Busy restaurant kitchens need a hood-type dishwasher that stands between two tables. The operator slides in a loaded rack, pulls the hood down by hand and takes the clean dishes out at the other side. Wash water is reused, then a fresh hot rinse follows. Hands are wet and hurried, so the hood must move easily and stay where it is left. Lifting it must stop the water even if the controller fails. Whatever catches scraps or sprays water must come out for cleaning without tools.

This is a mid-priced machine. The maker is a sheet-metal and welding shop that can pay for one large press tool, not two.

| Item | Target or limit |
|---|---|
| Volume | 1,500 a year |
| Rack | standard 500 × 500 mm, 15 kg loaded, straight through |
| Tables | surface 800 mm above the floor; floor uneven by 20 mm |
| Clear height over the rack's seat | 320 mm or more |
| Width | 800 mm at most |
| Depth, over its fittings and the handle's sweep | 1,020 mm at most |
| Height, hood open | 2,000 mm at most |
| Empty mass | 105 kg at most |
| Hand force | 50 N at most |
| Person leaning on the handle, hood shut | 300 N |
| Pace | a rack every 90 s on 15 °C water, every 60 s on 45 °C |
| Rinse | 85 °C in the heater, 3.5 L a rack at most |
| Wash water | 22 L or more |
| Chamber floor | drains when half a degree out of level |
| Water and drain | G 3/4, 2 to 4 bar; 38 mm hose, by gravity |
| Electricity | three-phase 208 to 240 V, no neutral, 63 A |

# The design

**How far the hood must rise**

The rim stands at 800 mm, level with the tables, and the rack's seat at 805. The shut hood's lip hangs to 759 mm, 41 mm inside the rim, so the joint needs no gasket. To clear 320 mm over the seat, the lip must rise at least 805 + 320 − 759 = 366 mm. I take a stroke of 405 mm, which gives 359 mm clear and an open height of 1,805 mm. The rails end near the top of the rear column, just above the upper rollers, so more opening would need a taller column.

**Options weighed**

| Choice | Kept | Rejected, and why |
|---|---|---|
| Hood balance | tension springs on short levers | Counterweights add about another hood, 17 kg. Gas struts gain 14% in force from 20 to 60 °C, about 10 N m, more than the 9 N m that keeps the hood shut |
| Rinse heat | 7.6 L store, 12 kW | Heating in passing takes 0.25 kg/s × 4.19 × 70 K = 73 kW; 63 A at 208 V gives 23 kW |
| Spray arms | separate wash and rinse arms | Shared arms would start the rinse with about 0.5 L of wash water in each, against 2.75 L of rinse |
| Chamber floor | sloping flange drawn with the tank | A level folded floor holds about 0.2 L for each millimetre of standing water. A separate pressed floor needs a second large tool |

**A hood that stays put**

The hood is about 1.64 m² of 1 mm sheet, 13 kg, and about 17 kg with its fittings. A U-shaped handle turns on an axle in the column and lifts it by two links, 515 mm from the axle. Behind the axle, 55 mm levers stretch two springs of 5.9 N/mm.

- Open: 2 × 909 N × 54.5 mm = 99 N m, against about 90 from hood and handle.
- Shut: 2 × 1,130 N × 33.7 mm = 76 N m, against about 85.

The springs win at the top and the weight at the bottom, each by about 11 N at the handle. Nuts under the spring anchor trim this.

The links pull about 110 mm ahead of the hood's centre of mass. Four rollers in two channel rails take that moment: 167 N × 110 / 158 mm / 2 = 58 N each. Acetal sliders guide the hood sideways.

The shut hood stands on a rubber buffer near each corner. The rear pair lies about 300 mm behind the centre of mass, so without the front pair each landing would load the rollers. Someone leaning 300 N on one end of the handle bends that arm at its link: 300 N × 285 mm × 0.89 / 770 mm³ = 99 MPa, against about 200 at yield.

The handle's 800 mm reach leaves 29 mm for fingers in front of the shut hood.

**Keeping dirty water moving**

The tank is 480 × 440 mm inside, with 60 mm corners, and holds 26 L to its overflow 125 mm up. Its flange runs out to the rim and rear wall, and falls 3° to a sunk ledge for two scrap trays. The valleys fall 2.1°, so half a degree of tilt leaves 1.6°. The overflow tube doubles as the drain plug and has a wire grip above the water.

Wash arms turn above and below the rack. Ten slots in each lie at different radii on its two halves, and two side holes drive it. The rinse arms turn on hollow spindles through the same hubs, and a thumb nut releases both.

**Hot water at the pace asked**

A 15 L/min regulator open for 11 s gives 2.75 L. Through twelve 1.7 mm nozzles that is 9.2 m/s, which needs about 0.4 bar. At 208 V the 12 kW element gives 9.8 kW, so a rinse is reheated from 15 °C in 82 s and from 45 °C in 47 s. A baffle spreads the cold inlet along the heater's floor, under the hot water.

**Stopping the water**

One magnetic switch tells the controller that the hood has lifted. Another breaks the 24 V to the pump's contactor, the inlet valve and the dosing pumps without it. These switches close on the field along their length, so each magnet sits 18 mm to one side of its switch's middle.

**Materials and processes**

Made metal parts are stainless 304 except the springs. At 1,500 a year, laser and press brake serve most of them without special tools.

Mass sets the thinner sheets: 1.5 mm for the base, 1 mm for the column, 0.8 mm for the electrical tray, and 0.6 mm for side panels and rear covers. At 2, 1.2, 1.2 and 0.8 mm the machine would weigh about 111 kg, 6 too many. The thinner sheet saves 2.3 + 1.4 + 0.7 + 2.4 = 6.8 kg. The front panel keeps 1 mm, which its clinched standoffs need.

| Pieces | Process | What it asks |
|---|---|---|
| Base, column, deck, hood, rails, 1 to 2 mm | laser, fold, TIG weld | inside bends of one thickness |
| Side panels 0.6 mm, front 1 mm | laser, fold | holes clear of bends |
| Rear covers, 0.6 mm | turret punch | one louvre tool |
| Tank with floor, 1.2 mm | one deep draw, trim, pierce | large corner radii |
| Wash arms, 1.2 mm | draw, pierce, seam weld to a flat floor | a flat flange |
| Handle, 25 × 2 tube | mandrel bend, polish | one radius, 40 mm |
| Rack support, 8 mm rod | bend, weld, electropolish | one radius, 12 mm |
| Links, levers, stop plates, 3 and 6 mm | laser | flat outlines |
| Hubs, spindles, hose tails | turn | bar and tube sizes |
| Heater shell, 2 mm | roll, seam weld | flat ends |
| Arm bushes, axle bearings, acetal | injection mould | even walls; draft on the bearings |
| Sliders, acetal | saw extruded profile, mill | constant section |
| Springs, 6 mm spring steel | coil, zinc coat | hooked ends |

Pump, heating elements, valves, rollers, buffers, switches, hoses and the rack are bought.

**Order of assembly**

1. Weld nuts and screws into the single sheets. Weld the tank into the deck, then base, posts, column and deck together.
2. Weld in rails, stop plates and wash pipes; leak test and passivate.
3. Fit the tank's parts, drain cock, pump and water heater.
4. Fit handle and upper arms, lower the hood into the rails, pin the links and stretch the springs.
5. Fit hoses, electrics, loose tank parts, lower arms and rack support; test, then close the panels.

**Check against the brief**

| Target | Verdict |
|---|---|
| Volume | suits the processes; one large press tool, the tank's, if a single draw proves enough; the wash arm's piece is only about 500 × 90 mm; cost not worked out, and must be before release |
| Rack | passage met: 508 mm between guard rails; strength under 15 kg to be tested |
| Tables, floor | met: rim at 800 mm; feet wind out 30 mm |
| Clear height | met: 359 mm |
| Width | met: 726 mm |
| Depth | met: 922 mm from the cable gland to the level handle; the cable's bend comes on top |
| Open height | met: 1,805 mm, or 1,825 with the feet 20 mm out |
| Mass | not shown: 111 − 6.8 = about 104 kg leaves 1 kg, less than the sheet's thickness tolerance can add. The suppliers' masses must be summed before release, the first machine weighed, and its frame of thinner sheet tested under the 300 N lean |
| Hand force, staying put | to be tested; about 27 N estimated; part-way, only friction holds the hood |
| 300 N lean | arms met: 99 MPa at worst, yield about 200; hood and buffers to be tested |
| Lifting stops the water | to be tested; one switch acts without the controller |
| Cleaning without tools | met: trays and strainer lift out, thumb nuts free the arms |
| Pace | heating met on 45 °C water: 47 s at 208 V. On 15 °C water, 82 s leaves only 8 s for heat loss and the tolerances of regulator and element; this must be measured, and the 11 s rinse shortened if it runs over. Washing result to be tested |
| Rinse | volume met: 2.75 L; temperature to be tested |
| Wash water | met: 26 L |
| Floor drainage | missed: slopes keep 1.6°, but the trays' ledge and their flat rims are level, so half a degree of tilt holds water on one side. Before release the ledge must fall to the tank too and the rims need slots out to their edges, to be tested with the trays in |
| Water and drain | connections met; the drain drops straight to a tail 92 mm above the floor; heater shell 0.4 × 78 / 2 = 16 MPa at 4 bar, ends and joints to be pressure tested |
| Electricity | about 47 A estimated; the breaker's warm cabinet to be tested |

The change for floor drainage isn't in the model yet: it still has a level tray ledge and tray rims without the slots. How the flat rims sit on a sloping ledge, and how that ledge runs into the tank's round corners, has to be worked out first.

Weak spots, accepted or still open:

- The tank's draw ratio is about 1.97, close to the 2.0 of a single draw, so this stays open: thinning must be simulated before the tool is ordered, and proved at the tool's try-out.
- The first machine needs a slam test in both directions.
- On cold water a 60 s cycle must wait for the heater.
- Spanner room at the spring nuts is tight.
- It can't be connected to 400 V.

design.py (build123d, millimetres) builds the pieces and their assembly, and ends with product, the parts list, where each made piece names the folder of its shop programs. Its other words: bodies: what moves as one, the first standing still; joins: how the copies of a body hold; joints: a tree, each at 0 in the pose drawn; holds_by: the pair that keeps a setting, or hand, or load; lifts_off: kept on by its weight, or free to be pulled out; loose: taken away before the rest moves; stops: copies that meet at the end of a range; loops: pins that close a linkage; couples: gears, screws, belts and cables; springs: their two ends; cables: drawn only; order: each copy with the way it comes from, and how far; show: about six seconds of the product at work; comes_out: pulls right out; carries: the load of its use; yearly: how many are made in a year; spec: the ratings, loads, sizes and flows of such a product. Part 1 of 4:

FILE: design.py
"""Hood-type commercial dishwasher for 500 x 500 racks."""
from math import acos, atan2, cos, degrees, hypot, radians, sin, tan

from build123d import *


# Stainless sheet and plate; every bend has an inside radius of one thickness
SKIN, TRAY_T, THIN, SHEET, BASE_T, FRAME, STRONG, PLATE = 0.6, 0.8, 1, 1.2, 1.5, 2, 3, 6
SCREW_HOLE, NUT_HOLE, SHANK_HOLE, STUD_HOLE = 6.6, 8, 6.2, 8  # for M6 screws, weld nuts, weld screws and weld studs
SET_HOLE = 7.5  # for M6, where a piece is set to suit the welded frame

# Body: y runs from the front of the rim to the rear
HALF, WALL_Y, REAR_Y, TOP_Z = 315, 650, 750, 1400
BASE_X, BASE_Y, BASE_Z, PLINTH = 308, 16, 130.5, 55
FLOOR_Z = BASE_Z + BASE_T
DECK_Z, RIM, RIM_LAP = 700, 100, 35
COLUMN_X, COLUMN_LIP = HALF - SHEET, 25
WALL_BACK = WALL_Y + THIN
POST_LEG, POST_Z = 32, FLOOR_Z + 4
PANEL_X, PANEL_Y, PANEL_TOP, SKIRT_X = HALF - 1, 1, DECK_Z - 2, 301
PANEL_FLANGE, TAPE_W, TAPE_T = 25, 8, 3  # foam tape on the panels' top flanges keeps run-off out of the cabinet
SIDE_Y, SIDE_HALF, SIDE_NOTCH, SIDE_SCREW, FRONT_SCREW, SCREW_Z = 342.5, 306.5, 18, 266, 250, 163
FRONT_PIN, SIDE_PIN = (250, 18), (297, 240)  # studs that locate the panels' top flanges
COVER_H, COVER_X, COVER_SCREW, COVER_Z = 605, 300, 270, (490, 1097)
LOUVRE_L, LOUVRE_W, LOUVRE_H, LOUVRE_PITCH, LOUVRE_COUNT, LOUVRE_Y = 80, 12, 6, (130, 30), (3, 4), -190
LEG_D, LEG_WALL, LEG_Z, FOOT_AF, PAD = 50, 1.5, 24, 46, 4
FOOT_H, FOOT_FLATS, FOOT_THREAD, INSERT_FLANGE, INSERT_H = 17, 11, 12, 3, 14  # thread and insert
LEGS = [(s * x, y) for x, y in ((250, 55), (277, 717)) for s in (1, -1)]
LEG_PLATE, LEG_PLATE_AT = (90, 72), (257, 58)  # doubles the floor over each front leg

# The chamber's floor is the tank's flange: an apron that falls from the rim and the wall to a sunk ledge for the scrap screens
MID_Y, FALL, APRON_W, APRON_GAP = 335, 3, 110, 0.2  # its width before trimming, and the seam's gap at the rim
LEDGE_X, LEDGE_Y, LEDGE_RAMP, LEDGE_DEPTH, LEDGE_R = 264, 247, 4, 1.5, 4
SLOPE = tan(radians(FALL))
APRON_H, APRON_SIZE = LEDGE_DEPTH + APRON_W * SLOPE, (2 * (HALF - SHEET - APRON_GAP), WALL_Y - SHEET - APRON_GAP)


def apron_z(y):
    """The height of the apron ahead of the tank or behind it."""
    return DECK_Z + LEDGE_DEPTH + (abs(y - MID_Y) - LEDGE_Y - LEDGE_RAMP) * SLOPE


# Hood, drawn open, and its guides
HOOD_X, HOOD_Y, HOOD_BACK, HOOD_Z, HOOD_H, STROKE = 310, 5, 647, 1175, 630, 405
STEP, LIP, HOOD_FLANGE = 10, 11, 20
RAIL_X, RAIL_Y, RAIL_Z, RAIL_W, RAIL_TOP = 260, 620, apron_z(WALL_Y), 24, 1374
BUMPER_D, BUMPER_H, SPACER, HOOD_STOP, FRONT_STOP = 30, 15, 5, (242, 615), (278, 37)  # the shut hood stands on a bumper at each corner
CORNER_LEG, CORNER_TIP, CORNER_CLIP, STOP_HOLE = 75, 20, 6, 10.5  # the bumpers' plates; the hole clears a stud's flange
SHELF_Z = HOOD_Z - STROKE + THIN - BUMPER_H - SPACER
SLIDER_X, SLIDER_OUT, SLIDER_T, SLIDER_L, SLIDER_PLAY, SLIDER_LIP, SLIDER_TAPER = 234, 296, 8, 250, 1.5, 7, (8, 30)
SLIDER_Y = RAIL_Y - SLIDER_PLAY
SLIDER_Z = apron_z(SLIDER_Y) + STRONG + BUMPER_H + STROKE
SLIDER_SCREW_X, SLIDER_SCREWS = 243, (18, 125, 232)
STRIP_X, STRIP_STEP, STRIP_H = 256, (10, 26), 58
# A hood switch lies along x and closes on the field along its length, so its magnet stands to one side of its middle
SWITCH_X, MAGNET_ASIDE, MAGNET_Z, MAGNET_D, MAGNET_T = (-150, -210), 18, 42, 32, 8
# The links lift the hood ahead of its middle, so the lower rollers run on the rails' front flanges and the upper on the rear
ROLLER_D, ROLLER_W, ROLLER_COLLAR, CARRIER_X, CARRIER_END = 25, 10, 8, SLIDER_OUT + 1, 12
ROLLERS = [(RAIL_Y + FRAME + ROLLER_D / 2, 17), (WALL_Y - FRAME - ROLLER_D / 2, 175)]
GUTTER_Z, GUTTER_W, GUTTER_LIP, GUTTER_LAP = TOP_Z - HOOD_FLANGE - 7, 17, 20, 14

# Handle and links
PIVOT_Z, BEARING_T = 1310, 20
PIVOT_Y = WALL_BACK + STRONG + BEARING_T
HANDLE_D, HANDLE_WALL, HANDLE_BEND, HANDLE_L, HANDLE_UP, AXLE_X = 25, 2, 40, 800, 19, 210
BOSS_D, BOSS_L, BOSS_SPIGOT, LINK_W, LINK_EYE = 16, 10, 12, 24, 12
LINK_X, ROLLER_X = HOOD_X + BOSS_L + 1, CARRIER_X - BOSS_L - ROLLER_COLLAR - ROLLER_W / 2
HANDLE_X = LINK_X + PLATE + 1 + BOSS_L + HANDLE_D / 2
LINK_AT, LINK_L, LINK_LEAN = 515, 155, 7
UPPER_PIN = (PIVOT_Y - LINK_AT * cos(radians(HANDLE_UP)), PIVOT_Z + LINK_AT * sin(radians(HANDLE_UP)))
LOWER_PIN = (UPPER_PIN[0] + LINK_L * sin(radians(LINK_LEAN)), UPPER_PIN[1] - LINK_L * cos(radians(LINK_LEAN)))
SHUT_PIN = (PIVOT_Y - LOWER_PIN[0], PIVOT_Z - LOWER_PIN[1] + STROKE)
SWING = HANDLE_UP + degrees(atan2(SHUT_PIN[1], SHUT_PIN[0])
                            - acos((LINK_AT**2 + hypot(*SHUT_PIN)**2 - LINK_L**2) / (2 * LINK_AT * hypot(*SHUT_PIN))))

# Counterbalance in the column
BEARING_X, BEARING_W, BEARING_BORE, BEARING_POSTS, MOULD_WALL = 299, 22, HANDLE_D + 0.8, 56, 2.8  # the play takes the tube's ovality beside its bend
BEARING_H = BEARING_POSTS + BEARING_W
BEARING_POST_D, BEARING_POST_L, BEARING_TAP, PIVOT_PLATE, PIVOT_PLATE_AT = 14, STRONG + 2 * BEARING_T, 14, (108, 150), (257, -20)
SPRING_X, FORK, LEVER_ARM, LEVER_UP, LEVER_TAIL, LEVER_PIN = 258, 46, 55, 7, 70, 12
SPRING_WIRE, SPRING_OD, SPRING_COILS, SPRING_FREE, SPRING_L = 6, 38, 68, 476, 630
SPRING_TOP = (PIVOT_Y + LEVER_ARM * cos(radians(LEVER_UP)), PIVOT_Z + LEVER_ARM * sin(radians(LEVER_UP)))
SPRING_Y, EYE_L, ANCHOR_W, ANCHOR_H, ANCHOR_Z = 720, 240, 48, 22, 630  # the eye bolt has the travel to stretch its spring from slack
SPRING_LEAN = degrees(atan2(SPRING_TOP[0] - SPRING_Y, SPRING_L))
HOOK_R, HOOK_SEAT, SHOE_D, SHOE_L, SHOE_GAP = (SPRING_OD - SPRING_WIRE) / 2, 20, 25, FORK - 1, LEVER_PIN - 0.4
HOOK_UP = (HOOK_SEAT + SPRING_WIRE) / 2  # the wire lies in the shoe's groove
EYE_Z = SPRING_TOP[1] + HOOK_UP - SPRING_L
FORK_X = [SPRING_X + s * (FORK + PLATE) / 2 for s in (-1, 1)]
STOP_X = [SPRING_X + s * (FORK + BUMPER_D - 2) / 2 for s in (-1, 1)]  # a bumper for each lever, clear of the spring

# Hose tails: a stem of the hose's bore with a barb at its tip, turned from tube 2 mm larger
TAIL, BARB_L, BARB_H, COLLAR, HOSE_ON = 30, 7, 0.8, 10, 28

# Tank of 26 litres and its fittings
TANK_X, TANK_Y, TANK_DEPTH, TANK_CORNER, TANK_FOOT, TANK_EDGE = 240, 220, 165, 60, 20, 6
TANK_Z, WATER = DECK_Z - TANK_DEPTH, 125
DRAIN_AT, DRAIN_D, OVERFLOW_D, SUCTION_AT, SUCTION_D = (-70, 185), 38, 32, (-135, 490), LEG_D
OVERFLOW_WALL, SPIGOT_WALL, SUCTION_COLLAR, DRAIN_COLLAR, SPIGOT_OUT = 1.5, 1.5, 20, 40, 8  # a collar stands out of its sheet for the weld
BAIL_D, BAIL_BEND, BAIL_H, BAIL_LAP = 4, 8, 34, 20
STRAINER_D, STRAINER_H, STRAINER_SLOTS, SLOT_W, SLOT_L = 80, 80, 24, 3, 50
SCREEN_X, SCREEN_Y, SCREEN_PITCH, SCREEN_COUNT, STRAP_W = LEDGE_X - 2, LEDGE_Y - 2, (8, 54), (23, 4), 20
WELL_X, WELL_W, WELL_Y, WELL_H = 134.5, 205, 116, 35
HEATER_AT, ELEMENT_HOLE, ELEMENT_PCD, ELEMENT_FLANGE, FLANGE_T = (250, 586), 46, 68, 88, 5
RING_BORE, RING_CORD, RING_GROOVE, SEAL_T = 50, 3, (4, 2.3), 1.5  # O-ring in a heater's flange; bonded seal under an M10 fitting
TRAP_AT, TANK_PROBE_AT, DETERGENT_AT = (195, 670), (300, 608), (475, 675)  # the probe lies above the heater and under the lowest level

# Wash and rinse system; a spray unit's heights count from the face of its branch
DUCT_W, DUCT_H, DUCT_WALL, DUCT_R, RISER_Y, RISER_Z, BRANCH_END = 50, 25, 1.5, 3, 680, 256, 30
LOWER_Z, UPPER_Z = 690, 1267
# Each arm has a larger inner and a smaller outer bush; upside down it stands so high that the thumb nut finds no thread
ARM_BORES, RINSE_BORES = (35, 32), (16, 14)
HUB_SPIGOT, HUB_COLLAR, HUB_PLAY, HUB_BORE, HUB_SEAT, HUB_ROOF, HUB_H, HUB_PORT, PORT_Z = 32, 42, 0.3, 29, 27, 47, 54.5, 12, 40
ARM_Z, ARM_H, ARM_L, ARM_ROOT, ARM_TIP, ARM_FLANGE, ARM_R = 30, 22, 222, 38, 20, 8, 4
WASH_JETS, JET_L, JET_W, JET_OUT, DOME_R, DOME_H = (-220, -180, -140, -100, -60, 45, 80, 120, 160, 210), 9, 3, 4, 14, 3.5
DRIVE_JET, DRIVE_D = 195, 4
BUSH_WALL, BUSH_FLANGE, BUSH_T, BUSH_L = 2.5, 4, 2.8, 4
SPINDLE_D, SPINDLE_BORE, SPINDLE_END, SOCKET = 18, 9, -DUCT_H - 7, 8
RINSE_HUB_D, RINSE_HUB_H, RINSE_PORT, NUT_D, NUT_H = 40, 30, 8, 30, 12
RINSE_SEATS = [bore + 2 for bore in RINSE_BORES]
RINSE_Z, NUT_Z = HUB_H + RINSE_HUB_H / 2 + 1.1, HUB_H + RINSE_HUB_H + 2.6  # two bush flanges, and 0.6 of end float
PIPE_D, PIPE_WALL, PIPE_BEND, PIPE_Z, PIPE_END = 12, 1.5, 24, 1348, 658
RINSE_IN, RINSE_L, PLUG_THREAD, NOZZLE_D, RINSE_JET, RINSE_JETS = 12, 232, 10, 5, 1.7, (60, 140, 215)
RINSE_ROLL = -20  # the jets lean so that an arm's drag tightens its thumb nut
PUMP_Z, PUMP_OUT, PUMP_FOOT, PUMP_BOLTS = FLOOR_Z + 95, 52, 16, [(x, s * 50) for x in (80, 200) for s in (1, -1)]
PUMP_INLET, PUMP_OUTLET, PUMP_DRAIN = -45, 72, (-56, -63)  # where its tails begin
COCK_X, COCK_Z, COCK_L, COCK_EAR, ACCESS_HOLE = 190, FLOOR_Z + 15, 30, 28, 34  # the cock empties pump and riser; it is turned from under the base
BOOSTER_D, BOOSTER_L, BOOSTER_X, BOOSTER_Y, BOOSTER_Z, SADDLE_X, SADDLE_STUD = 160, 400, -30, 300, FLOOR_Z + 100, 185, (-36, 52)
BOOSTER_OUTLETS, BOOSTER_PORTS, BOOSTER_END, BOOSTER_DRAIN = (-70, -200), ((0, -10), (35, 30), (-35, 30)), 10, 100
BAFFLE_AT, BAFFLE_GAP, BAFFLE_VENT = 20, 25, 2
VALVE_X, INLET_D, SERVICE_Z, BREAKER_AT, HOSE_Y, HOSE_WALL = 100, 26.44, 160, (120, 1372), 715, 4  # inlet: G3/4

# Rack support and its load
ROD, ROD_BEND, RACK_X, RACK_Z, GUARD_Y, GUARD_X, GUARD_Z = 8, 12, 10, 805, 258, 226, 818
BEARER_X, BEARER_Y, CROSS_X, LONG_RUNNER, SHORT_RUNNER = 215, 262, 150, (235, 255, 48, 50), (85, 264, 24, 60)
RAMP_L, RAMP_H = 34, 7  # a runner's ends lead the rack up from a table on the rim
SOCKET_D, SOCKET_H = 16, 15
RACK, RACK_H, RACK_R, RACK_FLOOR, RACK_BAND, MESH, RIB_H = 500, 100, 25, 8, 45, 40, 70  # the standard 500 x 500 rack
DISH_LEAN, SMALL_DISH, LARGE_DISH, SMALL_RIBS, LARGE_RIBS = 14, 155, 210, (-114, -74, -34), (51, 96, 141)

# Keypad; its places count from the middle of the overlay
KEYPAD_X, KEYPAD_Z, OVERLAY_W, OVERLAY_H, FILM, EMBOSS = 123, 612, 210, 70, 0.3, 0.5
READOUTS, READOUT_W, READOUT_H = ((8, 9), (8, -9)), 25, 11
KEYS, LAMP = ((47, 11, 14), (47, -11, 14), (84, -4, 26)), (84, 15)
WINDOW_W, WINDOW_H, LAMP_WINDOW, KEY_HOLE = 33, 37, 7, 15
BOARD_X, BOARD_W, BOARD_H, BOARD_T, BOARD_GAP = 15, 176, 68, 1.6, 8
BOARD_POSTS = [(x, s * 28) for x in (-67, 33, 97) for s in (1, -1)]
SHIELD_W, SHIELD_H, SHIELD_D, SHIELD_EAR = 200, 100, 42, 28
# No two plugs on the board are alike: JST VH of 2 ways, XH of 3, 4 and 8, and PH of 8; each load and sensor has a pair of ways
SUPPLY_PLUG, LOCK_PLUG, HEATER_PLUG, WATER_PLUG, SENSOR_PLUG, XH_PITCH, PH_PITCH = (-62, 19.5), (-48, 29), (-61, 6.5), (-61, -12.5), (12, -28), 2.5, 2
LOAD_WAYS = [(x, z - XH_PITCH * k) for (x, z), pairs in ((HEATER_PLUG, 2), (WATER_PLUG, 4)) for k in range(1 - pairs, pairs, 2)]
SENSOR_WAYS = [(SENSOR_PLUG[0] + PH_PITCH * k, SENSOR_PLUG[1]) for k in (-3, -1, 1, 3)]

# Electrical tray; its places count from the middle of its lower edge
TRAY_X, TRAY_Y, TRAY_HALF, TRAY_H, TRAY_DEPTH, TRAY_STUD = 60, 139.6, 200, 370, 40, 150
DIN_Z, DIN_L, DIN_SCREW = 270, 390, 186
DOSERS, LEVEL_AT, EAR = ((-130, 110), (-10, 110)), (110, 110), 42
TERMINAL_X, BREAKER_X, BRANCH_X, CONTACTOR_X, SUPPLY_X, DIN_HALF = -150, -96, -40, (12, 60, 108), 153, 42
CABLE_BEND = 4  # the radius of every bend in a lead or small tube, in diameters
FEED_D = 6.5  # the 10 mm2 cores to the main breaker and to the frame's earth screw; all mains cores are insulated for 90 C
GLAND_X, GROMMET_X, GROMMET_HOLE, EARTH_AT = -150, -80, 20, (-190, 85)

# Screws welded into the base from below, each with the thickness that its nut holds down
FLOOR_STUDS = [*[((COCK_X, DRAIN_AT[1] + s * COCK_EAR), 4) for s in (1, -1)],
               *[((BOOSTER_X - s * (SADDLE_X - SADDLE_STUD[0]), BOOSTER_Y + s * k * SADDLE_STUD[1]), FRAME) for s in (1, -1) for k in (1, -1)],
               *[((TRAY_X + s * TRAY_STUD, TRAY_Y - TRAY_DEPTH / 2), TRAY_T) for s in (1, -1)], (EARTH_AT, 2)]

LOW = (Align.CENTER, Align.CENTER, Align.MIN)
BOTH = (1, -1)


def folded(plane, t, *points):
    """The section of a folded sheet whose middle runs through the points."""
    with BuildSketch(plane) as section:
        with BuildLine():
            FilletPolyline(*points, radius=1.5 * t)
        trace(line_width=t)
    return section.sketch


def channel(plane, t, half, web, tip):
    """The section of a channel, by its outside sizes."""
    x, y = half - t / 2, web + (t / 2 if tip > web else -t / 2)
    return folded(plane, t, (-x, tip), (-x, y), (x, y), (x, tip))


def turned(*points):
    with BuildPart() as piece:
        with BuildSketch(Plane.XZ):
            Polygon(*points, align=None)
        revolve(axis=Axis.Z)
    return piece.part


def tube(d, wall, length):
    with BuildPart() as piece:
        Cylinder(d / 2, length, align=LOW)
        Hole(d / 2 - wall)
    return piece.part


def tail(d, root, way=1):
    """The outline of a hose tail, from its tip to its root."""
    r, barb = d / 2, root + way * (TAIL - BARB_L)
    return [(r - 0.3, root + way * TAIL), (r + BARB_H, barb + 2 * way), (r + BARB_H, barb), (r, barb), (r, root)]


def spigot(d, collar, ends=1):
    """A collar from z = 0 with a hose tail above it, or with one at both ends."""
    outline = [*tail(d, collar), (d / 2 + 1, collar), (d / 2 + 1, 0), *(tail(d, 0, -1)[::-1] if ends == 2 else [])]
    return turned(*outline, *[(d / 2 - SPIGOT_WALL, z) for r, z in (outline[-1], outline[0])])


def bent(d, wall, radius, *points):
    """Tube, hose or (without a wall) rod along the points."""
    with BuildPart() as piece:
        with BuildLine() as path:
            FilletPolyline(*points, radius=radius)
        with BuildSketch(Plane(points[0], z_dir=Vector(points[1]) - Vector(points[0]))):
            Circle(d / 2)
            if wall:
                Circle(d / 2 - wall, mode=Mode.SUBTRACT)
        sweep(path=path.line)
    return piece.part


def pierce(plane, d, points, depth=10):
    """Holes in the part that is being built, to a depth on each side of the plane."""
    with BuildSketch(plane) as holes:
        with Locations(*points):
            Circle(d / 2)
    extrude(holes.sketch, amount=depth, both=True, mode=Mode.SUBTRACT)


def front(y):
    return Plane.XZ.offset(-y)


def side(x):
    return Plane.YZ.offset(x)


def level(z):
    return Plane.XY.offset(z)


# ---------------------------------------------------------------- body
def make_base():
    rear, z = REAR_Y - THIN, SCREW_Z - BASE_Z
    with BuildPart() as base:
        extrude(channel(front(BASE_Y + 2 * BASE_T), BASE_T, BASE_X, 0, PLINTH), amount=rear - BASE_Y - 4 * BASE_T, dir=(0, 1, 0))
        extrude(Pos(0, (rear + BASE_Y) / 2) * channel(Plane.YZ, BASE_T, (rear - BASE_Y) / 2, 0, PLINTH), amount=BASE_X - 2 * BASE_T, both=True)
        pierce(front(BASE_Y), NUT_HOLE, [(s * FRONT_SCREW, z) for s in BOTH])
        pierce(Plane.YZ, NUT_HOLE, [(SIDE_Y + s * SIDE_SCREW, z) for s in BOTH], HALF)
        pierce(front(rear), 27, [(VALVE_X, SERVICE_Z - BASE_Z)])  # water inlet
        pierce(front(rear), 32.2, [(GLAND_X, SERVICE_Z - BASE_Z)])  # M32 cable gland
        pierce(front(rear), GROMMET_HOLE, [(GROMMET_X, SERVICE_Z - BASE_Z)])  # tubes from the chemicals
        pierce(Plane.XY, DRAIN_D + 2.2, [DRAIN_AT])
        pierce(Plane.XY, ACCESS_HOLE, [(COCK_X, DRAIN_AT[1]), (BOOSTER_DRAIN, BOOSTER_Y)])  # they drain the floor too
        pierce(Plane.XY, 9, [(x, SUCTION_AT[1] + y) for x, y in PUMP_BOLTS])
        pierce(Plane.XY, SHANK_HOLE, [point for point, grip in FLOOR_STUDS])
    return base.part


def make_leg():
    return tube(LEG_D, LEG_WALL, BASE_Z - LEG_Z)


def make_leg_plate():
    with BuildPart() as plate:
        with BuildSketch():
            RectangleRounded(*LEG_PLATE, 6)
        extrude(amount=STRONG)
    return plate.part


INSERT_R = LEG_D / 2 - LEG_WALL - 0.1
INSERT_OUTSIDE = [(INSERT_R - 1, INSERT_H), (INSERT_R, INSERT_H - 1), (INSERT_R, INSERT_FLANGE), (LEG_D / 2, INSERT_FLANGE), (LEG_D / 2, 0)]


def make_leg_insert():
    return turned((FOOT_THREAD / 2, INSERT_H), *INSERT_OUTSIDE, (FOOT_THREAD / 2, 0))


def make_foot():
    with BuildPart() as foot:
        with BuildSketch():
            RegularPolygon(FOOT_AF / 2, 8, major_radius=False, rotation=22.5)
        extrude(amount=FOOT_FLATS)
        Cylinder(FOOT_AF / 2 - 0.5, FOOT_H, align=LOW)
        Hole(FOOT_THREAD / 2)
    return foot.part


def make_foot_pad():
    with BuildPart() as pad:
        with BuildSketch() as outline:
            RegularPolygon(FOOT_AF / 2 - 1, 8, major_radius=False, rotation=22.5)
            fillet(outline.vertices(), 2)
        extrude(amount=PAD)
    return pad.part


def make_corner_post():
    with BuildPart() as post:
        extrude(folded(Plane.XY, FRAME, (POST_LEG, FRAME / 2), (FRAME / 2, FRAME / 2), (FRAME / 2, POST_LEG)), amount=DECK_Z - POST_Z, dir=(0, 0, 1))
    return post.part

def make_column():
    """Splash wall and sides, open to the rear; the origin is at the foot of the wall's face."""
    x, y, lip, deep = COLUMN_X - THIN / 2, REAR_Y - WALL_Y - THIN / 2, COLUMN_X - COLUMN_LIP, REAR_Y - WALL_Y
    with BuildPart() as column:
        extrude(folded(Plane.XY, THIN, (-lip, y), (-x, y), (-x, THIN / 2), (x, THIN / 2), (x, y), (lip, y)), amount=TOP_Z - SHEET - BASE_Z, dir=(0, 0, 1))
        with BuildSketch(Plane.XZ):  # the wall stands on the base's floor and is open under the tank
            Rectangle(2 * HALF, 2 * BASE_T)
            RectangleRounded(540, 780, 20)
            with Locations((HALF, 0), (-HALF, 0)):
                Rectangle(2 * (HALF - BASE_X + 5), 2 * PLINTH + 4)
            with Locations(*[(0, z - BASE_Z) for z in (LOWER_Z - DUCT_H / 2, UPPER_Z + DUCT_H / 2)]):
                RectangleRounded(DUCT_W + 0.2, DUCT_H + 0.2, DUCT_R)
            with Locations((0, PIPE_Z - BASE_Z)):
                Circle(PIPE_D / 2 + 0.05)
        extrude(amount=2 * SHEET, both=True, mode=Mode.SUBTRACT)
        with BuildSketch(side(lip - 1), side(-HALF)):  # slots that take the handle from the rear
            with Locations((PIVOT_Y - WALL_Y + deep / 2, PIVOT_Z - BASE_Z)):
                SlotCenterToCenter(deep, HANDLE_D + 3)
            with Locations((deep, PIVOT_Z - BASE_Z + BEARING_H / 2 + 4)):
                Rectangle(8, BEARING_H / 2 + LEVER_TAIL + BUMPER_D / 2 + 8, align=(Align.CENTER, Align.MAX))
        extrude(amount=COLUMN_LIP + 3, mode=Mode.SUBTRACT)
        pierce(front(deep), NUT_HOLE, [(x, z - BASE_Z) for x, z in COVER_SCREWS])
    return column.part


COVER_SCREWS = [(s * COVER_X, z + k * COVER_SCREW) for z in COVER_Z for k in BOTH for s in BOTH]


def make_column_cap():
    with BuildPart() as cap:
        with BuildSketch():
            RectangleRounded(2 * COLUMN_X, REAR_Y - WALL_Y, 2 * SHEET)
        extrude(amount=SHEET)
    return cap.part


def make_rear_cover():
    l, w, h = LOUVRE_L, LOUVRE_W, LOUVRE_H
    with BuildPart() as louvre:
        with BuildSketch():
            Rectangle(l, w)
        with BuildSketch(level(h - 0.1)):
            with Locations((0, -w / 2 + 0.05)):
                Rectangle(l - 2 * h, 0.1)
        loft()
    with BuildPart() as cover:
        Box(2 * COLUMN_X, COVER_H, SKIN, align=LOW)
        pierce(Plane.XY, SET_HOLE, [(s * COVER_X, k * COVER_SCREW) for s in BOTH for k in BOTH])
        for z, mode in ((SKIN, Mode.ADD), (0, Mode.SUBTRACT)):
            with Locations((0, LOUVRE_Y, z)), GridLocations(*LOUVRE_PITCH, *LOUVRE_COUNT):
                add(louvre.part, mode=mode)
    return cover.part


def make_slot_cover():
    """An angle on the upper rear cover that keeps fingers out of the handle's slot."""
    x, y = HALF + SHEET / 2, REAR_Y + SKIN + SHEET / 2
    with BuildPart() as cover:
        extrude(folded(Plane.XY, SHEET, (x, PIVOT_Y + HANDLE_D / 2 + 3), (x, y), (x - 30, y)), amount=HANDLE_D - 3, both=True)
    return cover.part


def make_deck():
    """The frame whose flanges are the rim band; its corners are welded shut and its edges dressed."""
    b, out = 2 * SHEET, LEDGE_RAMP + (2 * SHEET - LEDGE_DEPTH) / SLOPE
    with BuildPart() as deck:
        extrude(channel(front(b), SHEET, HALF, 0, RIM), amount=WALL_Y - b, dir=(0, 1, 0))
        extrude(folded(Plane.YZ, SHEET, (SHEET / 2, RIM), (SHEET / 2, SHEET / 2), (WALL_Y, SHEET / 2)), amount=HALF - b, both=True)
        with Locations((0, SHEET / 2, b)):
            Box(2 * HALF, SHEET, RIM - b, align=LOW)
        with Locations(*[(s * (HALF - SHEET / 2), SHEET + 0.2, b) for s in BOTH]):
            Box(SHEET, WALL_Y + RIM_LAP - SHEET - 0.2, RIM - b, align=(Align.CENTER, Align.MIN, Align.MIN))
        with BuildSketch():  # the tank hangs through this opening, and its apron bears on the edge
            with Locations((0, MID_Y)):
                RectangleRounded(2 * (LEDGE_X + out), 2 * (LEDGE_Y + out), 2)
        extrude(amount=SHEET, mode=Mode.SUBTRACT)
    return deck.part


def make_front_panel():
    y, top, step = PANEL_Y + THIN / 2, PANEL_TOP - THIN / 2, BASE_Z + PLINTH + THIN / 2
    with BuildPart() as panel:
        extrude(folded(Plane.YZ, THIN, (BASE_Y + 1, top), (y, top), (y, step), (BASE_Y - THIN / 2, step), (BASE_Y - THIN / 2, BASE_Z)), amount=SKIRT_X, both=True)
        fillet(panel.edges().filter_by(Axis.Y).group_by(Axis.Z)[0], 8)
        with Locations((0, PANEL_Y + 2 * THIN, top)):  # the top flange is wider between the corner posts
            Box(2 * FRONT_PIN[0] + 30, PANEL_FLANGE - 2 * THIN, THIN, align=(Align.CENTER, Align.MIN, Align.CENTER))
        extrude(channel(level(step + 1.5 * THIN), THIN, PANEL_X, PANEL_Y, BASE_Y - 1), amount=top - step - 3 * THIN, dir=(0, 0, 1))
        pierce(front(BASE_Y), SCREW_HOLE, [(s * FRONT_SCREW, SCREW_Z) for s in BOTH])
        pierce(level(top), SET_HOLE, [(s * FRONT_PIN[0], FRONT_PIN[1]) for s in BOTH])
        keypad = front(PANEL_Y).shift_origin((KEYPAD_X, PANEL_Y, KEYPAD_Z))  # openings under the overlay
        pierce(keypad, KEY_HOLE, [key[:2] for key in KEYS])
        pierce(keypad, LAMP_WINDOW + 0.4, [LAMP])
        pierce(keypad, 4.2, BOARD_POSTS)
        with BuildSketch(keypad):
            with Locations((READOUTS[0][0], 0)):
                RectangleRounded(WINDOW_W + 0.4, WINDOW_H + 0.4, 2)
        extrude(amount=-THIN, mode=Mode.SUBTRACT)
    return panel.part


def make_side_panel():
    x, skirt, top, step = PANEL_X - SKIN / 2, BASE_X + SKIN / 2, PANEL_TOP - SKIN / 2, BASE_Z + PLINTH
    web = SIDE_HALF - 2 * SKIN
    edges = channel(Plane.XY, SKIN, SIDE_HALF, -PANEL_X, BASE_T - BASE_X) - Rectangle(2 * web, 2 * HALF)
    with BuildPart() as panel:
        extrude(folded(Plane.XZ, SKIN, (x - PANEL_FLANGE, top), (x, top), (x, step), (skirt, step - x + skirt), (skirt, BASE_Z)), amount=web, both=True)
        with Locations(*[(x, s * SIDE_HALF, top - 1.5 * SKIN) for s in BOTH]):  # the top flange clears the corner posts
            Box(60, 2 * SIDE_NOTCH, 5, align=LOW, mode=Mode.SUBTRACT)
        extrude(Pos(Z=step + 15) * Rot(Z=90) * edges, amount=top - step - 15 - 1.5 * SKIN, dir=(0, 0, 1))
        pierce(side(skirt), SCREW_HOLE, [(s * SIDE_SCREW, SCREW_Z) for s in BOTH])
        pierce(level(top), SET_HOLE, [(SIDE_PIN[0], s * SIDE_PIN[1]) for s in BOTH])
    return panel.part


# ---------------------------------------------------------------- hood; its pieces have z = 0 at its lower edge
def make_hood_shell():
    """Front and top, with the stepped lip that drops inside the rim."""
    h = THIN / 2
    y, top, back = HOOD_Y + h, HOOD_H - h, HOOD_BACK - h
    with BuildPart() as shell:
        extrude(folded(Plane.YZ, THIN, (back, HOOD_H - HOOD_FLANGE), (back, top), (y, top), (y, 2 * THIN)), amount=HOOD_X, both=True)
        extrude(folded(Plane.YZ, THIN, (y, 20), (y, h), (y + STEP, h), (y + STEP, -LIP)), amount=HOOD_X - STEP, both=True)
    return shell.part


def make_hood_right():
    x, h = HOOD_X - THIN / 2, THIN / 2
    with BuildPart() as wall:
        with BuildSketch(side(HOOD_X - THIN)) as face:
            with Locations((HOOD_Y + THIN, 2 * THIN)):
                Rectangle(HOOD_BACK - HOOD_Y - 2 * THIN, HOOD_H - 3 * THIN, align=Align.MIN)
            fillet(face.vertices().group_by(Axis.Y)[-1], THIN)
        extrude(amount=THIN)
        lip = HOOD_Y + STEP + THIN + 0.3
        extrude(folded(front(lip), THIN, (x, 20), (x, h), (x - STEP, h), (x - STEP, -LIP)), amount=RAIL_Y - lip, dir=(0, 1, 0))
        pierce(side(x), BOSS_SPIGOT + 0.2, [(LOWER_PIN[0], LOWER_PIN[1] - HOOD_Z)])
    return wall.part


def make_hood_left():
    return mirror(make_hood_right(), Plane.YZ)


def make_slider_post_right():
    x, y = HOOD_X - THIN - FRAME / 2, SLIDER_Y - SLIDER_T - FRAME / 2
    with BuildPart() as post:
        extrude(folded(level(5), FRAME, (x, y - 25), (x, y), (SLIDER_X, y)), amount=HOOD_H - 8, dir=(0, 0, 1))
        with Locations((SLIDER_SCREW_X, y, SLIDER_Z - HOOD_Z)):  # the tab that shows under the hood
            Box(2 * (SLIDER_SCREW_X - SLIDER_X), FRAME, HOOD_Z - SLIDER_Z + 5, align=LOW)
        pierce(front(y), SCREW_HOLE, [(SLIDER_SCREW_X, SLIDER_Z - HOOD_Z + z) for z in SLIDER_SCREWS])
    return post.part


def make_slider_post_left():
    return mirror(make_slider_post_right(), Plane.YZ)


def make_doubler():
    with BuildPart() as doubler:
        with BuildSketch():
            RectangleRounded(80, 80, 8)
            Circle(BOSS_SPIGOT / 2 + 0.1, mode=Mode.SUBTRACT)
        extrude(amount=FRAME)
    return doubler.part


def make_roller_carrier():
    """Stands on edge behind a slider post and holds the bosses of two rollers"""
    y, (low, high) = SLIDER_Y - SLIDER_T, [z for y, z in ROLLERS]
    with BuildPart() as carrier:
        with BuildSketch() as outline:
            with Locations((y, low - CARRIER_END)):
                Rectangle(HOOD_BACK - THIN - y, high - low + 2 * CARRIER_END, align=Align.MIN)
            fillet(outline.vertices().group_by(Axis.X)[-1], 5)
        extrude(amount=STRONG / 2, both=True)
        pierce(Plane.XY, BOSS_SPIGOT + 0.2, ROLLERS)
    return carrier.part


SLOT_X = RAIL_X + RAIL_W + SLIDER_PLAY
SLIDER_SECTION = [(SLIDER_X, -SLIDER_T), (SLIDER_OUT, -SLIDER_T), (SLIDER_OUT, SLIDER_LIP), (SLOT_X, SLIDER_LIP), (SLOT_X, 0), (SLIDER_X, 0)]


def make_slider():
    """Its lip guides the hood sideways on the edge of the rail's flange, and its end meets the bumper; it serves both sides."""
    with BuildPart() as slider:
        with BuildSketch():
            Polygon(*SLIDER_SECTION, align=None)
        extrude(amount=SLIDER_L / 2, both=True)
        with BuildSketch(Plane.XZ):
            for s in BOTH:
                Polygon((SLIDER_OUT, s * SLIDER_L / 2), (SLIDER_OUT - SLIDER_TAPER[0], s * SLIDER_L / 2), (SLIDER_OUT, s * (SLIDER_L / 2 - SLIDER_TAPER[1])), align=None)
        extrude(amount=20, both=True, mode=Mode.SUBTRACT)
        pierce(Plane.XZ, SCREW_HOLE, [(SLIDER_SCREW_X, z - SLIDER_L / 2) for z in SLIDER_SCREWS])
    return slider.part


def make_splash_strip():
    h, (y, z) = SHEET / 2, STRIP_STEP
    with BuildPart() as strip:
        extrude(folded(Plane.YZ, SHEET, (h, 0), (h, z + 4), (h + y, z + 4), (h + y, STRIP_H)), amount=STRIP_X, both=True)
        pierce(Plane.XZ, NUT_HOLE, [(s * SLIDER_SCREW_X, SLIDER_SCREWS[0]) for s in BOTH])
    return strip.part


def make_gutter():
    """The shut hood's rear flange hangs in it, so that spray can't leave up the wall; it drains at its ends"""
    h = SHEET / 2
    with BuildPart() as gutter:
        extrude(folded(Plane.YZ, SHEET, (-h, -GUTTER_LAP), (-h, 0), (-GUTTER_W, 0), (-GUTTER_W, GUTTER_LIP)), amount=RAIL_X - 3, both=True)
    return gutter.part


def make_rail():
    """Its rear flange stands on the apron, which falls away under the rest, so that the channel drains."""
    with BuildPart() as rail:
        extrude(channel(Plane.XY, FRAME, (WALL_Y - RAIL_Y) / 2, 0, RAIL_W), amount=RAIL_TOP - RAIL_Z, dir=(0, 0, 1))
    return rail.part


def make_stop_plate():
    """Lies on the apron under a rear bumper, and leads the hood's landing into the wall and the rail"""
    r = RAIL_X - HOOD_STOP[0]
    with BuildPart() as plate:
        with BuildSketch():
            Circle(r)
            Rectangle(2 * r, WALL_Y - HOOD_STOP[1], align=(Align.CENTER, Align.MIN))
            Circle(STOP_HOLE / 2, mode=Mode.SUBTRACT)
        extrude(amount=STRONG)
    return plate.part


def make_corner_plate():
    """One in each front corner of the rim carries a bumper, and one on the hood's step lands on it; the clipped corner drains"""
    with BuildPart() as plate:
        with BuildSketch() as outline:
            Polygon((CORNER_CLIP, 0), (CORNER_LEG, 0), (CORNER_LEG, CORNER_TIP), (CORNER_TIP, CORNER_LEG), (0, CORNER_LEG), (0, CORNER_CLIP), align=None)
            fillet(outline.vertices().filter_by(lambda v: v.X and v.Y), 10)
        extrude(amount=STRONG)
    return plate.part


# ---------------------------------------------------------------- handle, links and counterbalance
HANDLE_PATH = [(AXLE_X, 0, 0), (HANDLE_X, 0, 0), (HANDLE_X, -HANDLE_L, 0), (-HANDLE_X, -HANDLE_L, 0), (-HANDLE_X, 0, 0), (-AXLE_X, 0, 0)]


def make_handle():
    with BuildPart() as handle:
        add(bent(HANDLE_D, HANDLE_WALL, HANDLE_BEND, *HANDLE_PATH[:3], (0, -HANDLE_L, 0)))
        mirror(about=Plane.YZ)
        pierce(Plane.YZ, BOSS_SPIGOT + 0.1, [(-LINK_AT, 0)], HANDLE_X)
    return handle.part


def make_axle():
    return tube(HANDLE_D, HANDLE_WALL, 2 * AXLE_X)


BOSS_OUTSIDE = [(BOSS_SPIGOT / 2, -THIN - FRAME), (BOSS_SPIGOT / 2, 0), (BOSS_D / 2, 0), (BOSS_D / 2, BOSS_L)]


def make_boss():
    return turned((4, -THIN - FRAME), *BOSS_OUTSIDE, (4, BOSS_L))  # tapped M8


def make_link():
    with BuildPart() as link:
        with BuildSketch():
            with Locations((LINK_L / 2, 0)):
                SlotCenterToCenter(LINK_L, LINK_W)
            with Locations((0, 0), (LINK_L, 0)):
                Circle(LINK_EYE / 2, mode=Mode.SUBTRACT)
        extrude(amount=PLATE)
    return link.part


def make_lever():
    """The arm carries the spring's pin; the tail carries a pad that meets a bumper when the hood is open."""
    pin = (SPRING_TOP[0] - PIVOT_Y, SPRING_TOP[1] - PIVOT_Z)
    with BuildPart() as lever:
        with BuildSketch() as outline:
            Circle(HANDLE_D / 2 + PLATE)
            SlotCenterPoint((pin[0] / 2, pin[1] / 2), pin, LEVER_PIN + 2 * PLATE + 2)
            Polygon((PLATE, 0), (PLATE, -LEVER_TAIL - 10), (PLATE + 10, -LEVER_TAIL - 10), (38, 0), align=None)
            fillet(outline.vertices().group_by(Axis.Y)[0], 3)
            Circle(HANDLE_D / 2 + 0.1, mode=Mode.SUBTRACT)
            with Locations(pin):
                Circle(LEVER_PIN / 2 + 0.1, mode=Mode.SUBTRACT)
        extrude(amount=PLATE / 2, both=True)
    return lever.part


def make_stop_pad():
    with BuildPart() as pad:
        with BuildSketch():
            RectangleRounded(BUMPER_D, BUMPER_D, 3)
        extrude(amount=PLATE)
    return pad.part


def make_hook_shoe():
    """A wear part: it snaps onto the pin, which turns in it, and the spring's hook lies in its groove."""
    with BuildPart() as shoe:
        Cylinder(SHOE_D / 2, SHOE_L)
        Hole(LEVER_PIN / 2 + 0.1)
        Torus((HOOK_SEAT + SPRING_WIRE) / 2 + 0.2, SPRING_WIRE / 2 + 0.2, mode=Mode.SUBTRACT)
        Box(SHOE_GAP, SHOE_D, SHOE_L, align=(Align.CENTER, Align.MAX, Align.CENTER), mode=Mode.SUBTRACT)
    return shoe.part


def make_spring_pin():
    with BuildPart() as pin:
        Cylinder(LEVER_PIN / 2, FORK + 2 * PLATE)
    return pin.part


def make_pivot_plate():
    with BuildPart() as plate:
        with BuildSketch():
            RectangleRounded(*PIVOT_PLATE, 6)
        extrude(amount=STRONG)
        pierce(Plane.XY, BEARING_POST_D + 0.1, [(BEARING_X - PIVOT_PLATE_AT[0], s * BEARING_POSTS / 2 - PIVOT_PLATE_AT[1]) for s in BOTH])
    return plate.part


def make_bearing_post():
    """Plug welded through the pivot plate and ground flush; its free end is tapped M8."""
    r, floor = BEARING_POST_D / 2, BEARING_POST_L - BEARING_TAP - 4
    return turned((0, 0), (r, 0), (r, BEARING_POST_L), (4, BEARING_POST_L), (4, BEARING_POST_L - BEARING_TAP), (3.4, BEARING_POST_L - BEARING_TAP),
                  (3.4, floor), (0, floor - 3.4 * tan(radians(20))))


def make_bearing_strap():
    with BuildPart() as strap:
        with BuildSketch():
            SlotCenterToCenter(BEARING_POSTS, BEARING_W - 2)
            with GridLocations(BEARING_POSTS, 1, 2, 1):
                Circle(4.5, mode=Mode.SUBTRACT)
        extrude(amount=PLATE)
    return strap.part


def make_bearing_half():
    """Moulded with even walls: a face plate, a shell round the journal, two bosses and a web."""
    hole = BEARING_POST_D / 2 + 0.25
    boss = hole + 0.2 + MOULD_WALL
    with BuildPart() as half:
        with BuildSketch(Plane.XZ):
            RectangleRounded(BEARING_H, BEARING_W, boss)
        extrude(amount=MOULD_WALL, taper=1)
        with BuildSketch(Plane.XZ):
            Rectangle(BEARING_POSTS, MOULD_WALL)
        extrude(amount=BEARING_T, taper=0.6)
        with BuildSketch(Plane.XZ):
            Rectangle(BEARING_POSTS, BEARING_W)
        shell = extrude(amount=BEARING_T, taper=1, mode=Mode.PRIVATE)
        add(shell & Cylinder(BEARING_BORE / 2 + MOULD_WALL, BEARING_W, mode=Mode.PRIVATE))
        with Locations(Plane.XZ), GridLocations(BEARING_POSTS, 1, 2, 1):
            Cone(boss, boss - 0.2, BEARING_T, align=LOW)
            Cone(hole, hole + 0.2, BEARING_T, align=LOW, mode=Mode.SUBTRACT)
        Cylinder(BEARING_BORE / 2, BEARING_W, mode=Mode.SUBTRACT)
    return half.part


def make_spring():
    with BuildPart() as spring:
        add(tube(SPRING_OD, SPRING_WIRE, SPRING_L))
        pierce(Plane.XZ, SPRING_OD - 2 * SPRING_WIRE - 0.1, [(0, HOOK_R)], SPRING_OD)
        pierce(Plane.XZ, SHOE_D + 2, [(0, SPRING_L - HOOK_UP)], SPRING_OD)
    return spring.part


def make_spring_anchor():
    with BuildPart() as anchor:
        extrude(channel(Plane.YZ, STRONG, ANCHOR_W / 2, 0, ANCHOR_H), amount=COLUMN_X - THIN, both=True)
        pierce(Plane.XY, 11, [(s * SPRING_X, 0) for s in BOTH])
    return anchor.part


# ---------------------------------------------------------------- tank
def tank_form(grow):
    """The drawn shape, solid up to the top of its apron: the inside of the tank, or with grow its outside."""
    with BuildPart() as apron:
        for plane, ledge, mode in ((Plane.XZ, LEDGE_X, Mode.ADD), (Plane.YZ, LEDGE_Y, Mode.INTERSECT)):
            half = [(ledge, 0), (ledge + LEDGE_RAMP, LEDGE_DEPTH), (ledge + LEDGE_RAMP + APRON_W, APRON_H)]
            with BuildSketch(plane):
                Polygon(*half, *[(-u, v) for u, v in half[::-1]], align=None)
            extrude(amount=WALL_Y, both=True, mode=mode)
        foot, _, brow, *_ = apron.edges().group_by(Axis.Z)
        fillet(foot, LEDGE_R + grow)
        fillet(brow, LEDGE_R + SHEET - grow)
    with BuildPart() as form:
        with BuildSketch(level(-grow)):
            RectangleRounded(2 * (TANK_X + grow), 2 * (TANK_Y + grow), TANK_CORNER + grow)
        extrude(amount=TANK_DEPTH)
        fillet(form.edges().group_by(Axis.Z)[0], TANK_FOOT + grow)
        mouth = form.edges().group_by(Axis.Z)[-1]
        add(Pos(Z=TANK_DEPTH - grow) * apron.part)
        fillet([edge for edge in form.edges() if any((edge @ 0.5 - m @ 0.5).length < 0.01 for m in mouth)], TANK_EDGE + SHEET - grow)
    return form.part


TANK_FLOOR_HOLES = [(d, (x, y - MID_Y)) for d, (x, y) in ((42.2, DRAIN_AT), (SUCTION_D + 2.2, SUCTION_AT), (PIPE_D + 0.2, (0, MID_Y)))]

TANK_SIDE_HOLES = [(d, x, (y - MID_Y, z - TANK_Z)) for d, x, (y, z) in
                   ((ELEMENT_HOLE, -TANK_X, HEATER_AT), (10.5, TANK_X, TRAP_AT), (10.5, TANK_X, TANK_PROBE_AT), (10.5, TANK_X, DETERGENT_AT))]
TANK_DUCT_Z = LOWER_Z - DUCT_H / 2 - TANK_Z


def make_tank():
    with BuildPart() as tank:
        add(tank_form(SHEET))
        add(tank_form(0), mode=Mode.SUBTRACT)
        with BuildSketch(level(-SHEET)):  # trimmed to the rim and the wall
            with Locations((0, WALL_Y - MID_Y)):
                Rectangle(*APRON_SIZE, align=(Align.CENTER, Align.MAX))
        extrude(amount=SHEET + TANK_DEPTH + APRON_H, mode=Mode.INTERSECT)
        for d, point in TANK_FLOOR_HOLES:
            pierce(Plane.XY, d, [point])
        for d, x, point in TANK_SIDE_HOLES:
            pierce(side(x), d, [point])
        with BuildSketch(front(TANK_Y)):
            with Locations((0, TANK_DUCT_Z)):
                RectangleRounded(DUCT_W + 0.2, DUCT_H + 0.2, DUCT_R)
        extrude(amount=5, both=True, mode=Mode.SUBTRACT)
    return tank.part


SEAT_TAIL = -24
SEAT_OUTSIDE = [(21, 0), (21, -SHEET), (24, -SHEET), (24, -4), (21, -4), (21, SEAT_TAIL), *tail(DRAIN_D, SEAT_TAIL, -1)[::-1]]
SEAT_BORE, SEAT_DEPTH, SEAT_LEDGE, SEAT_GROOVE = OVERFLOW_D + 0.3, 20, 1.5, (36, -6, -9.5)  # groove for an O-ring 32 x 2.5


def make_drain_seat():
    r, (groove, top, bottom) = SEAT_BORE / 2, SEAT_GROOVE
    return turned(*SEAT_OUTSIDE, (r - SEAT_LEDGE, SEAT_OUTSIDE[-1][1]), (r - SEAT_LEDGE, -SEAT_DEPTH), (r, -SEAT_DEPTH), (r, bottom), (groove / 2, bottom), (groove / 2, top), (r, top), (r, 0))


def make_overflow_tube():
    with BuildPart() as pipe:
        Cylinder(OVERFLOW_D / 2, WATER + SEAT_DEPTH, align=LOW)
        chamfer(pipe.edges().filter_by(GeomType.CIRCLE), 0.7)  # leads into the O-ring
        Hole(OVERFLOW_D / 2 - OVERFLOW_WALL)
    return pipe.part


BAIL_PATH = [(s * (OVERFLOW_D + BAIL_D) / 2, 0, z) for s, z in ((1, -BAIL_LAP), (1, BAIL_H), (-1, BAIL_H), (-1, -BAIL_LAP))]


def make_bail():
    """The overflow tube's grip, above the water."""
    return bent(BAIL_D, 0, BAIL_BEND, *BAIL_PATH)


def make_hose_spigot():
    return spigot(DRAIN_D, COLLAR)


TEE_Z = COCK_Z - BASE_Z + SPIGOT_OUT


def make_drain_spigot():
    """Passes through the base; the pump's drain joins it from the side."""
    with BuildPart() as pipe:
        add(spigot(DRAIN_D, DRAIN_COLLAR, 2))
        pierce(side(DRAIN_D / 2), PIPE_D + 2.2, [(0, TEE_Z)])
    return pipe.part


def make_suction_spigot():
    return spigot(SUCTION_D, SUCTION_COLLAR)


def make_strainer_drum():
    with BuildPart() as slot:
        with BuildSketch(Plane.YZ):
            with Locations((0, STRAINER_H / 2)):
                SlotOverall(SLOT_L, SLOT_W, rotation=90)
        extrude(amount=3, both=True)
    with BuildPart() as drum:
        add(tube(STRAINER_D, THIN, STRAINER_H))
        with PolarLocations(STRAINER_D / 2, STRAINER_SLOTS, 180 / STRAINER_SLOTS):
            add(slot.part, mode=Mode.SUBTRACT)
    return drum.part


def make_strainer_lid():
    with BuildPart() as lid:
        Cylinder(STRAINER_D / 2, THIN, align=LOW)
    return lid.part


def make_strainer_ring():
    return tube(STRAINER_D, (STRAINER_D - SUCTION_D - 3) / 2, THIN)


def make_scrap_screen():
    """Half of the tank's cover: its rim lies sunk in the tank's ledge, and the scraps wash into a slotted well beside the branch."""
    h, hub = THIN / 2, HUB_COLLAR / 2 + 2
    inner, outer, end, floor = WELL_X - WELL_W / 2 + h, WELL_X + WELL_W / 2 - h, WELL_Y - h, h - WELL_H
    with BuildPart() as screen:
        extrude(folded(Plane.XZ, THIN, (h, h), (inner, h), (inner, floor), (outer, floor), (outer, h), (SCREEN_X, h)), amount=WELL_Y - 2 * THIN, both=True)
        extrude(folded(side(WELL_X), THIN, (-SCREEN_Y, h), (-end, h), (-end, floor), (end, floor), (end, h), (SCREEN_Y, h)), amount=WELL_W / 2 - 2 * THIN, both=True)
        with BuildSketch() as rim:
            with Locations(((SCREEN_X + h) / 2, 0)):
                RectangleRounded(SCREEN_X - h, 2 * SCREEN_Y, 3)
            Rectangle(2 * HALF, 2 * (WELL_Y + THIN), mode=Mode.SUBTRACT)
        extrude(amount=THIN)
        with BuildSketch():
            Rectangle(2 * hub, 2 * hub)
            with Locations((WELL_X, 0)), GridLocations(*SCREEN_PITCH, *SCREEN_COUNT):
                SlotOverall(SLOT_L, SLOT_W, rotation=90)
        extrude(amount=WELL_H, both=True, mode=Mode.SUBTRACT)
    return screen.part


def make_screen_handle():
    with BuildPart() as strap:
        extrude(channel(Plane.XZ, FRAME, WELL_W / 2 - THIN, 0, -STRAP_W), amount=STRAP_W / 2, both=True)
    return strap.part


# ---------------------------------------------------------------- wash and rinse system
def duct(length, mitre=0):
    """Box tube along z from 0; a mitre passes through the axis at its length."""
    with BuildPart() as box:
        with BuildSketch():
            RectangleRounded(DUCT_W, DUCT_H, DUCT_R)
            RectangleRounded(DUCT_W - 2 * DUCT_WALL, DUCT_H - 2 * DUCT_WALL, DUCT_R - DUCT_WALL, mode=Mode.SUBTRACT)
        extrude(amount=length + DUCT_H)
        split(bisect_by=Plane((0, 0, length), z_dir=(0, -tan(radians(mitre)), 1)), keep=Keep.BOTTOM)
    return box.part


RISER_L, BRANCH_L = UPPER_Z + DUCT_H / 2 - RISER_Z, RISER_Y - MID_Y + BRANCH_END
RISER_HOLES = [(DRAIN_D - 3, 0, PUMP_Z + PUMP_OUT - RISER_Z), *[(20, s * 11.5, LOWER_Z - DUCT_H / 2 - RISER_Z) for s in BOTH]]


def make_riser():
    with BuildPart() as riser:
        add(duct(RISER_L, 45))
        for d, x, z in RISER_HOLES:
            pierce(front(-DUCT_H / 2), d, [(x, z)])
    return riser.part


def branch(length, mitre):
    with BuildPart() as pipe:
        add(duct(length, mitre))
        pierce(front(-DUCT_H / 2), HUB_SPIGOT + 0.2, [(0, BRANCH_END)])
        pierce(front(DUCT_H / 2), SPINDLE_D + 0.1, [(0, BRANCH_END)])
    return pipe.part


def make_upper_branch():
    return branch(BRANCH_L, 45)


def make_lower_branch():
    return branch(BRANCH_L - DUCT_H / 2, 0)


def make_duct_cap():
    with BuildPart() as cap:
        with BuildSketch():
            RectangleRounded(DUCT_W, DUCT_H, DUCT_R)
        extrude(amount=-FRAME)
    return cap.part


INNER_R, OUTER_R = [(bore - HUB_PLAY) / 2 for bore in ARM_BORES]
HUB_OUTSIDE = [(OUTER_R - 0.5, HUB_H), (OUTER_R, HUB_H - 0.5), (OUTER_R, HUB_ROOF), (INNER_R, HUB_ROOF), (INNER_R, HUB_SEAT), (HUB_COLLAR / 2, HUB_SEAT),
               (HUB_COLLAR / 2, 0), (HUB_SPIGOT / 2, 0), (HUB_SPIGOT / 2, -DUCT_WALL)]
HUB_FIT = RINSE_BORES[0] + 0.1


def make_hub():
    """The stepped journal of a wash arm; wash water leaves by four ports."""
    with BuildPart() as hub:
        add(turned(*HUB_OUTSIDE, (HUB_BORE / 2, -DUCT_WALL), (HUB_BORE / 2, HUB_ROOF), (HUB_FIT / 2, HUB_ROOF), (HUB_FIT / 2, HUB_H)))
        for plane in (Plane.XZ, Plane.YZ):
            pierce(plane, HUB_PORT, [(0, PORT_Z)], HUB_COLLAR)
    return hub.part


SPINDLE_TIP, SPINDLE_STEP, SPINDLE_FLOOR, SPINDLE_PORT = NUT_Z + NUT_H, RINSE_Z - 4.5, RINSE_Z + 3, 6
SPINDLE_OUTSIDE = [(4, SPINDLE_TIP), (5, SPINDLE_TIP - 1), (5, NUT_Z + 2.5), (3.9, NUT_Z + 2.5), (3.9, NUT_Z),
                   (RINSE_BORES[1] / 2, NUT_Z), (RINSE_BORES[1] / 2, SPINDLE_STEP), (RINSE_BORES[0] / 2, SPINDLE_STEP), (RINSE_BORES[0] / 2, HUB_ROOF),
                   (SPINDLE_D / 2, HUB_ROOF), (SPINDLE_D / 2, SPINDLE_END)]


def make_spindle():
    """Rinse water comes up the bore and leaves between the journals; the shoulder seats under the hub's roof, and the tip is M10."""
    with BuildPart() as spindle:
        add(turned((0, SPINDLE_TIP), *SPINDLE_OUTSIDE, (PIPE_D / 2 + 0.05, SPINDLE_END), (PIPE_D / 2 + 0.05, SPINDLE_END + SOCKET),
                   (SPINDLE_BORE / 2, SPINDLE_END + SOCKET), (SPINDLE_BORE / 2, SPINDLE_FLOOR), (0, SPINDLE_FLOOR + SPINDLE_BORE / 2 * tan(radians(20)))))
        pierce(Plane.YZ, SPINDLE_PORT, [(0, RINSE_Z)])
    return spindle.part


def arm_outline(grow):
    with BuildSketch() as outline:
        Polygon((0, -ARM_ROOT), (ARM_L + ARM_TIP, -ARM_TIP), (ARM_L + ARM_TIP, ARM_TIP), (0, ARM_ROOT), (-ARM_L - ARM_TIP, ARM_TIP), (-ARM_L - ARM_TIP, -ARM_TIP), align=None)
        fillet(outline.vertices().filter_by(lambda v: v.X), ARM_TIP - 4)
        fillet(outline.vertices().filter_by(lambda v: not v.X), 200)
        if grow:
            offset(amount=grow)
    return outline.sketch
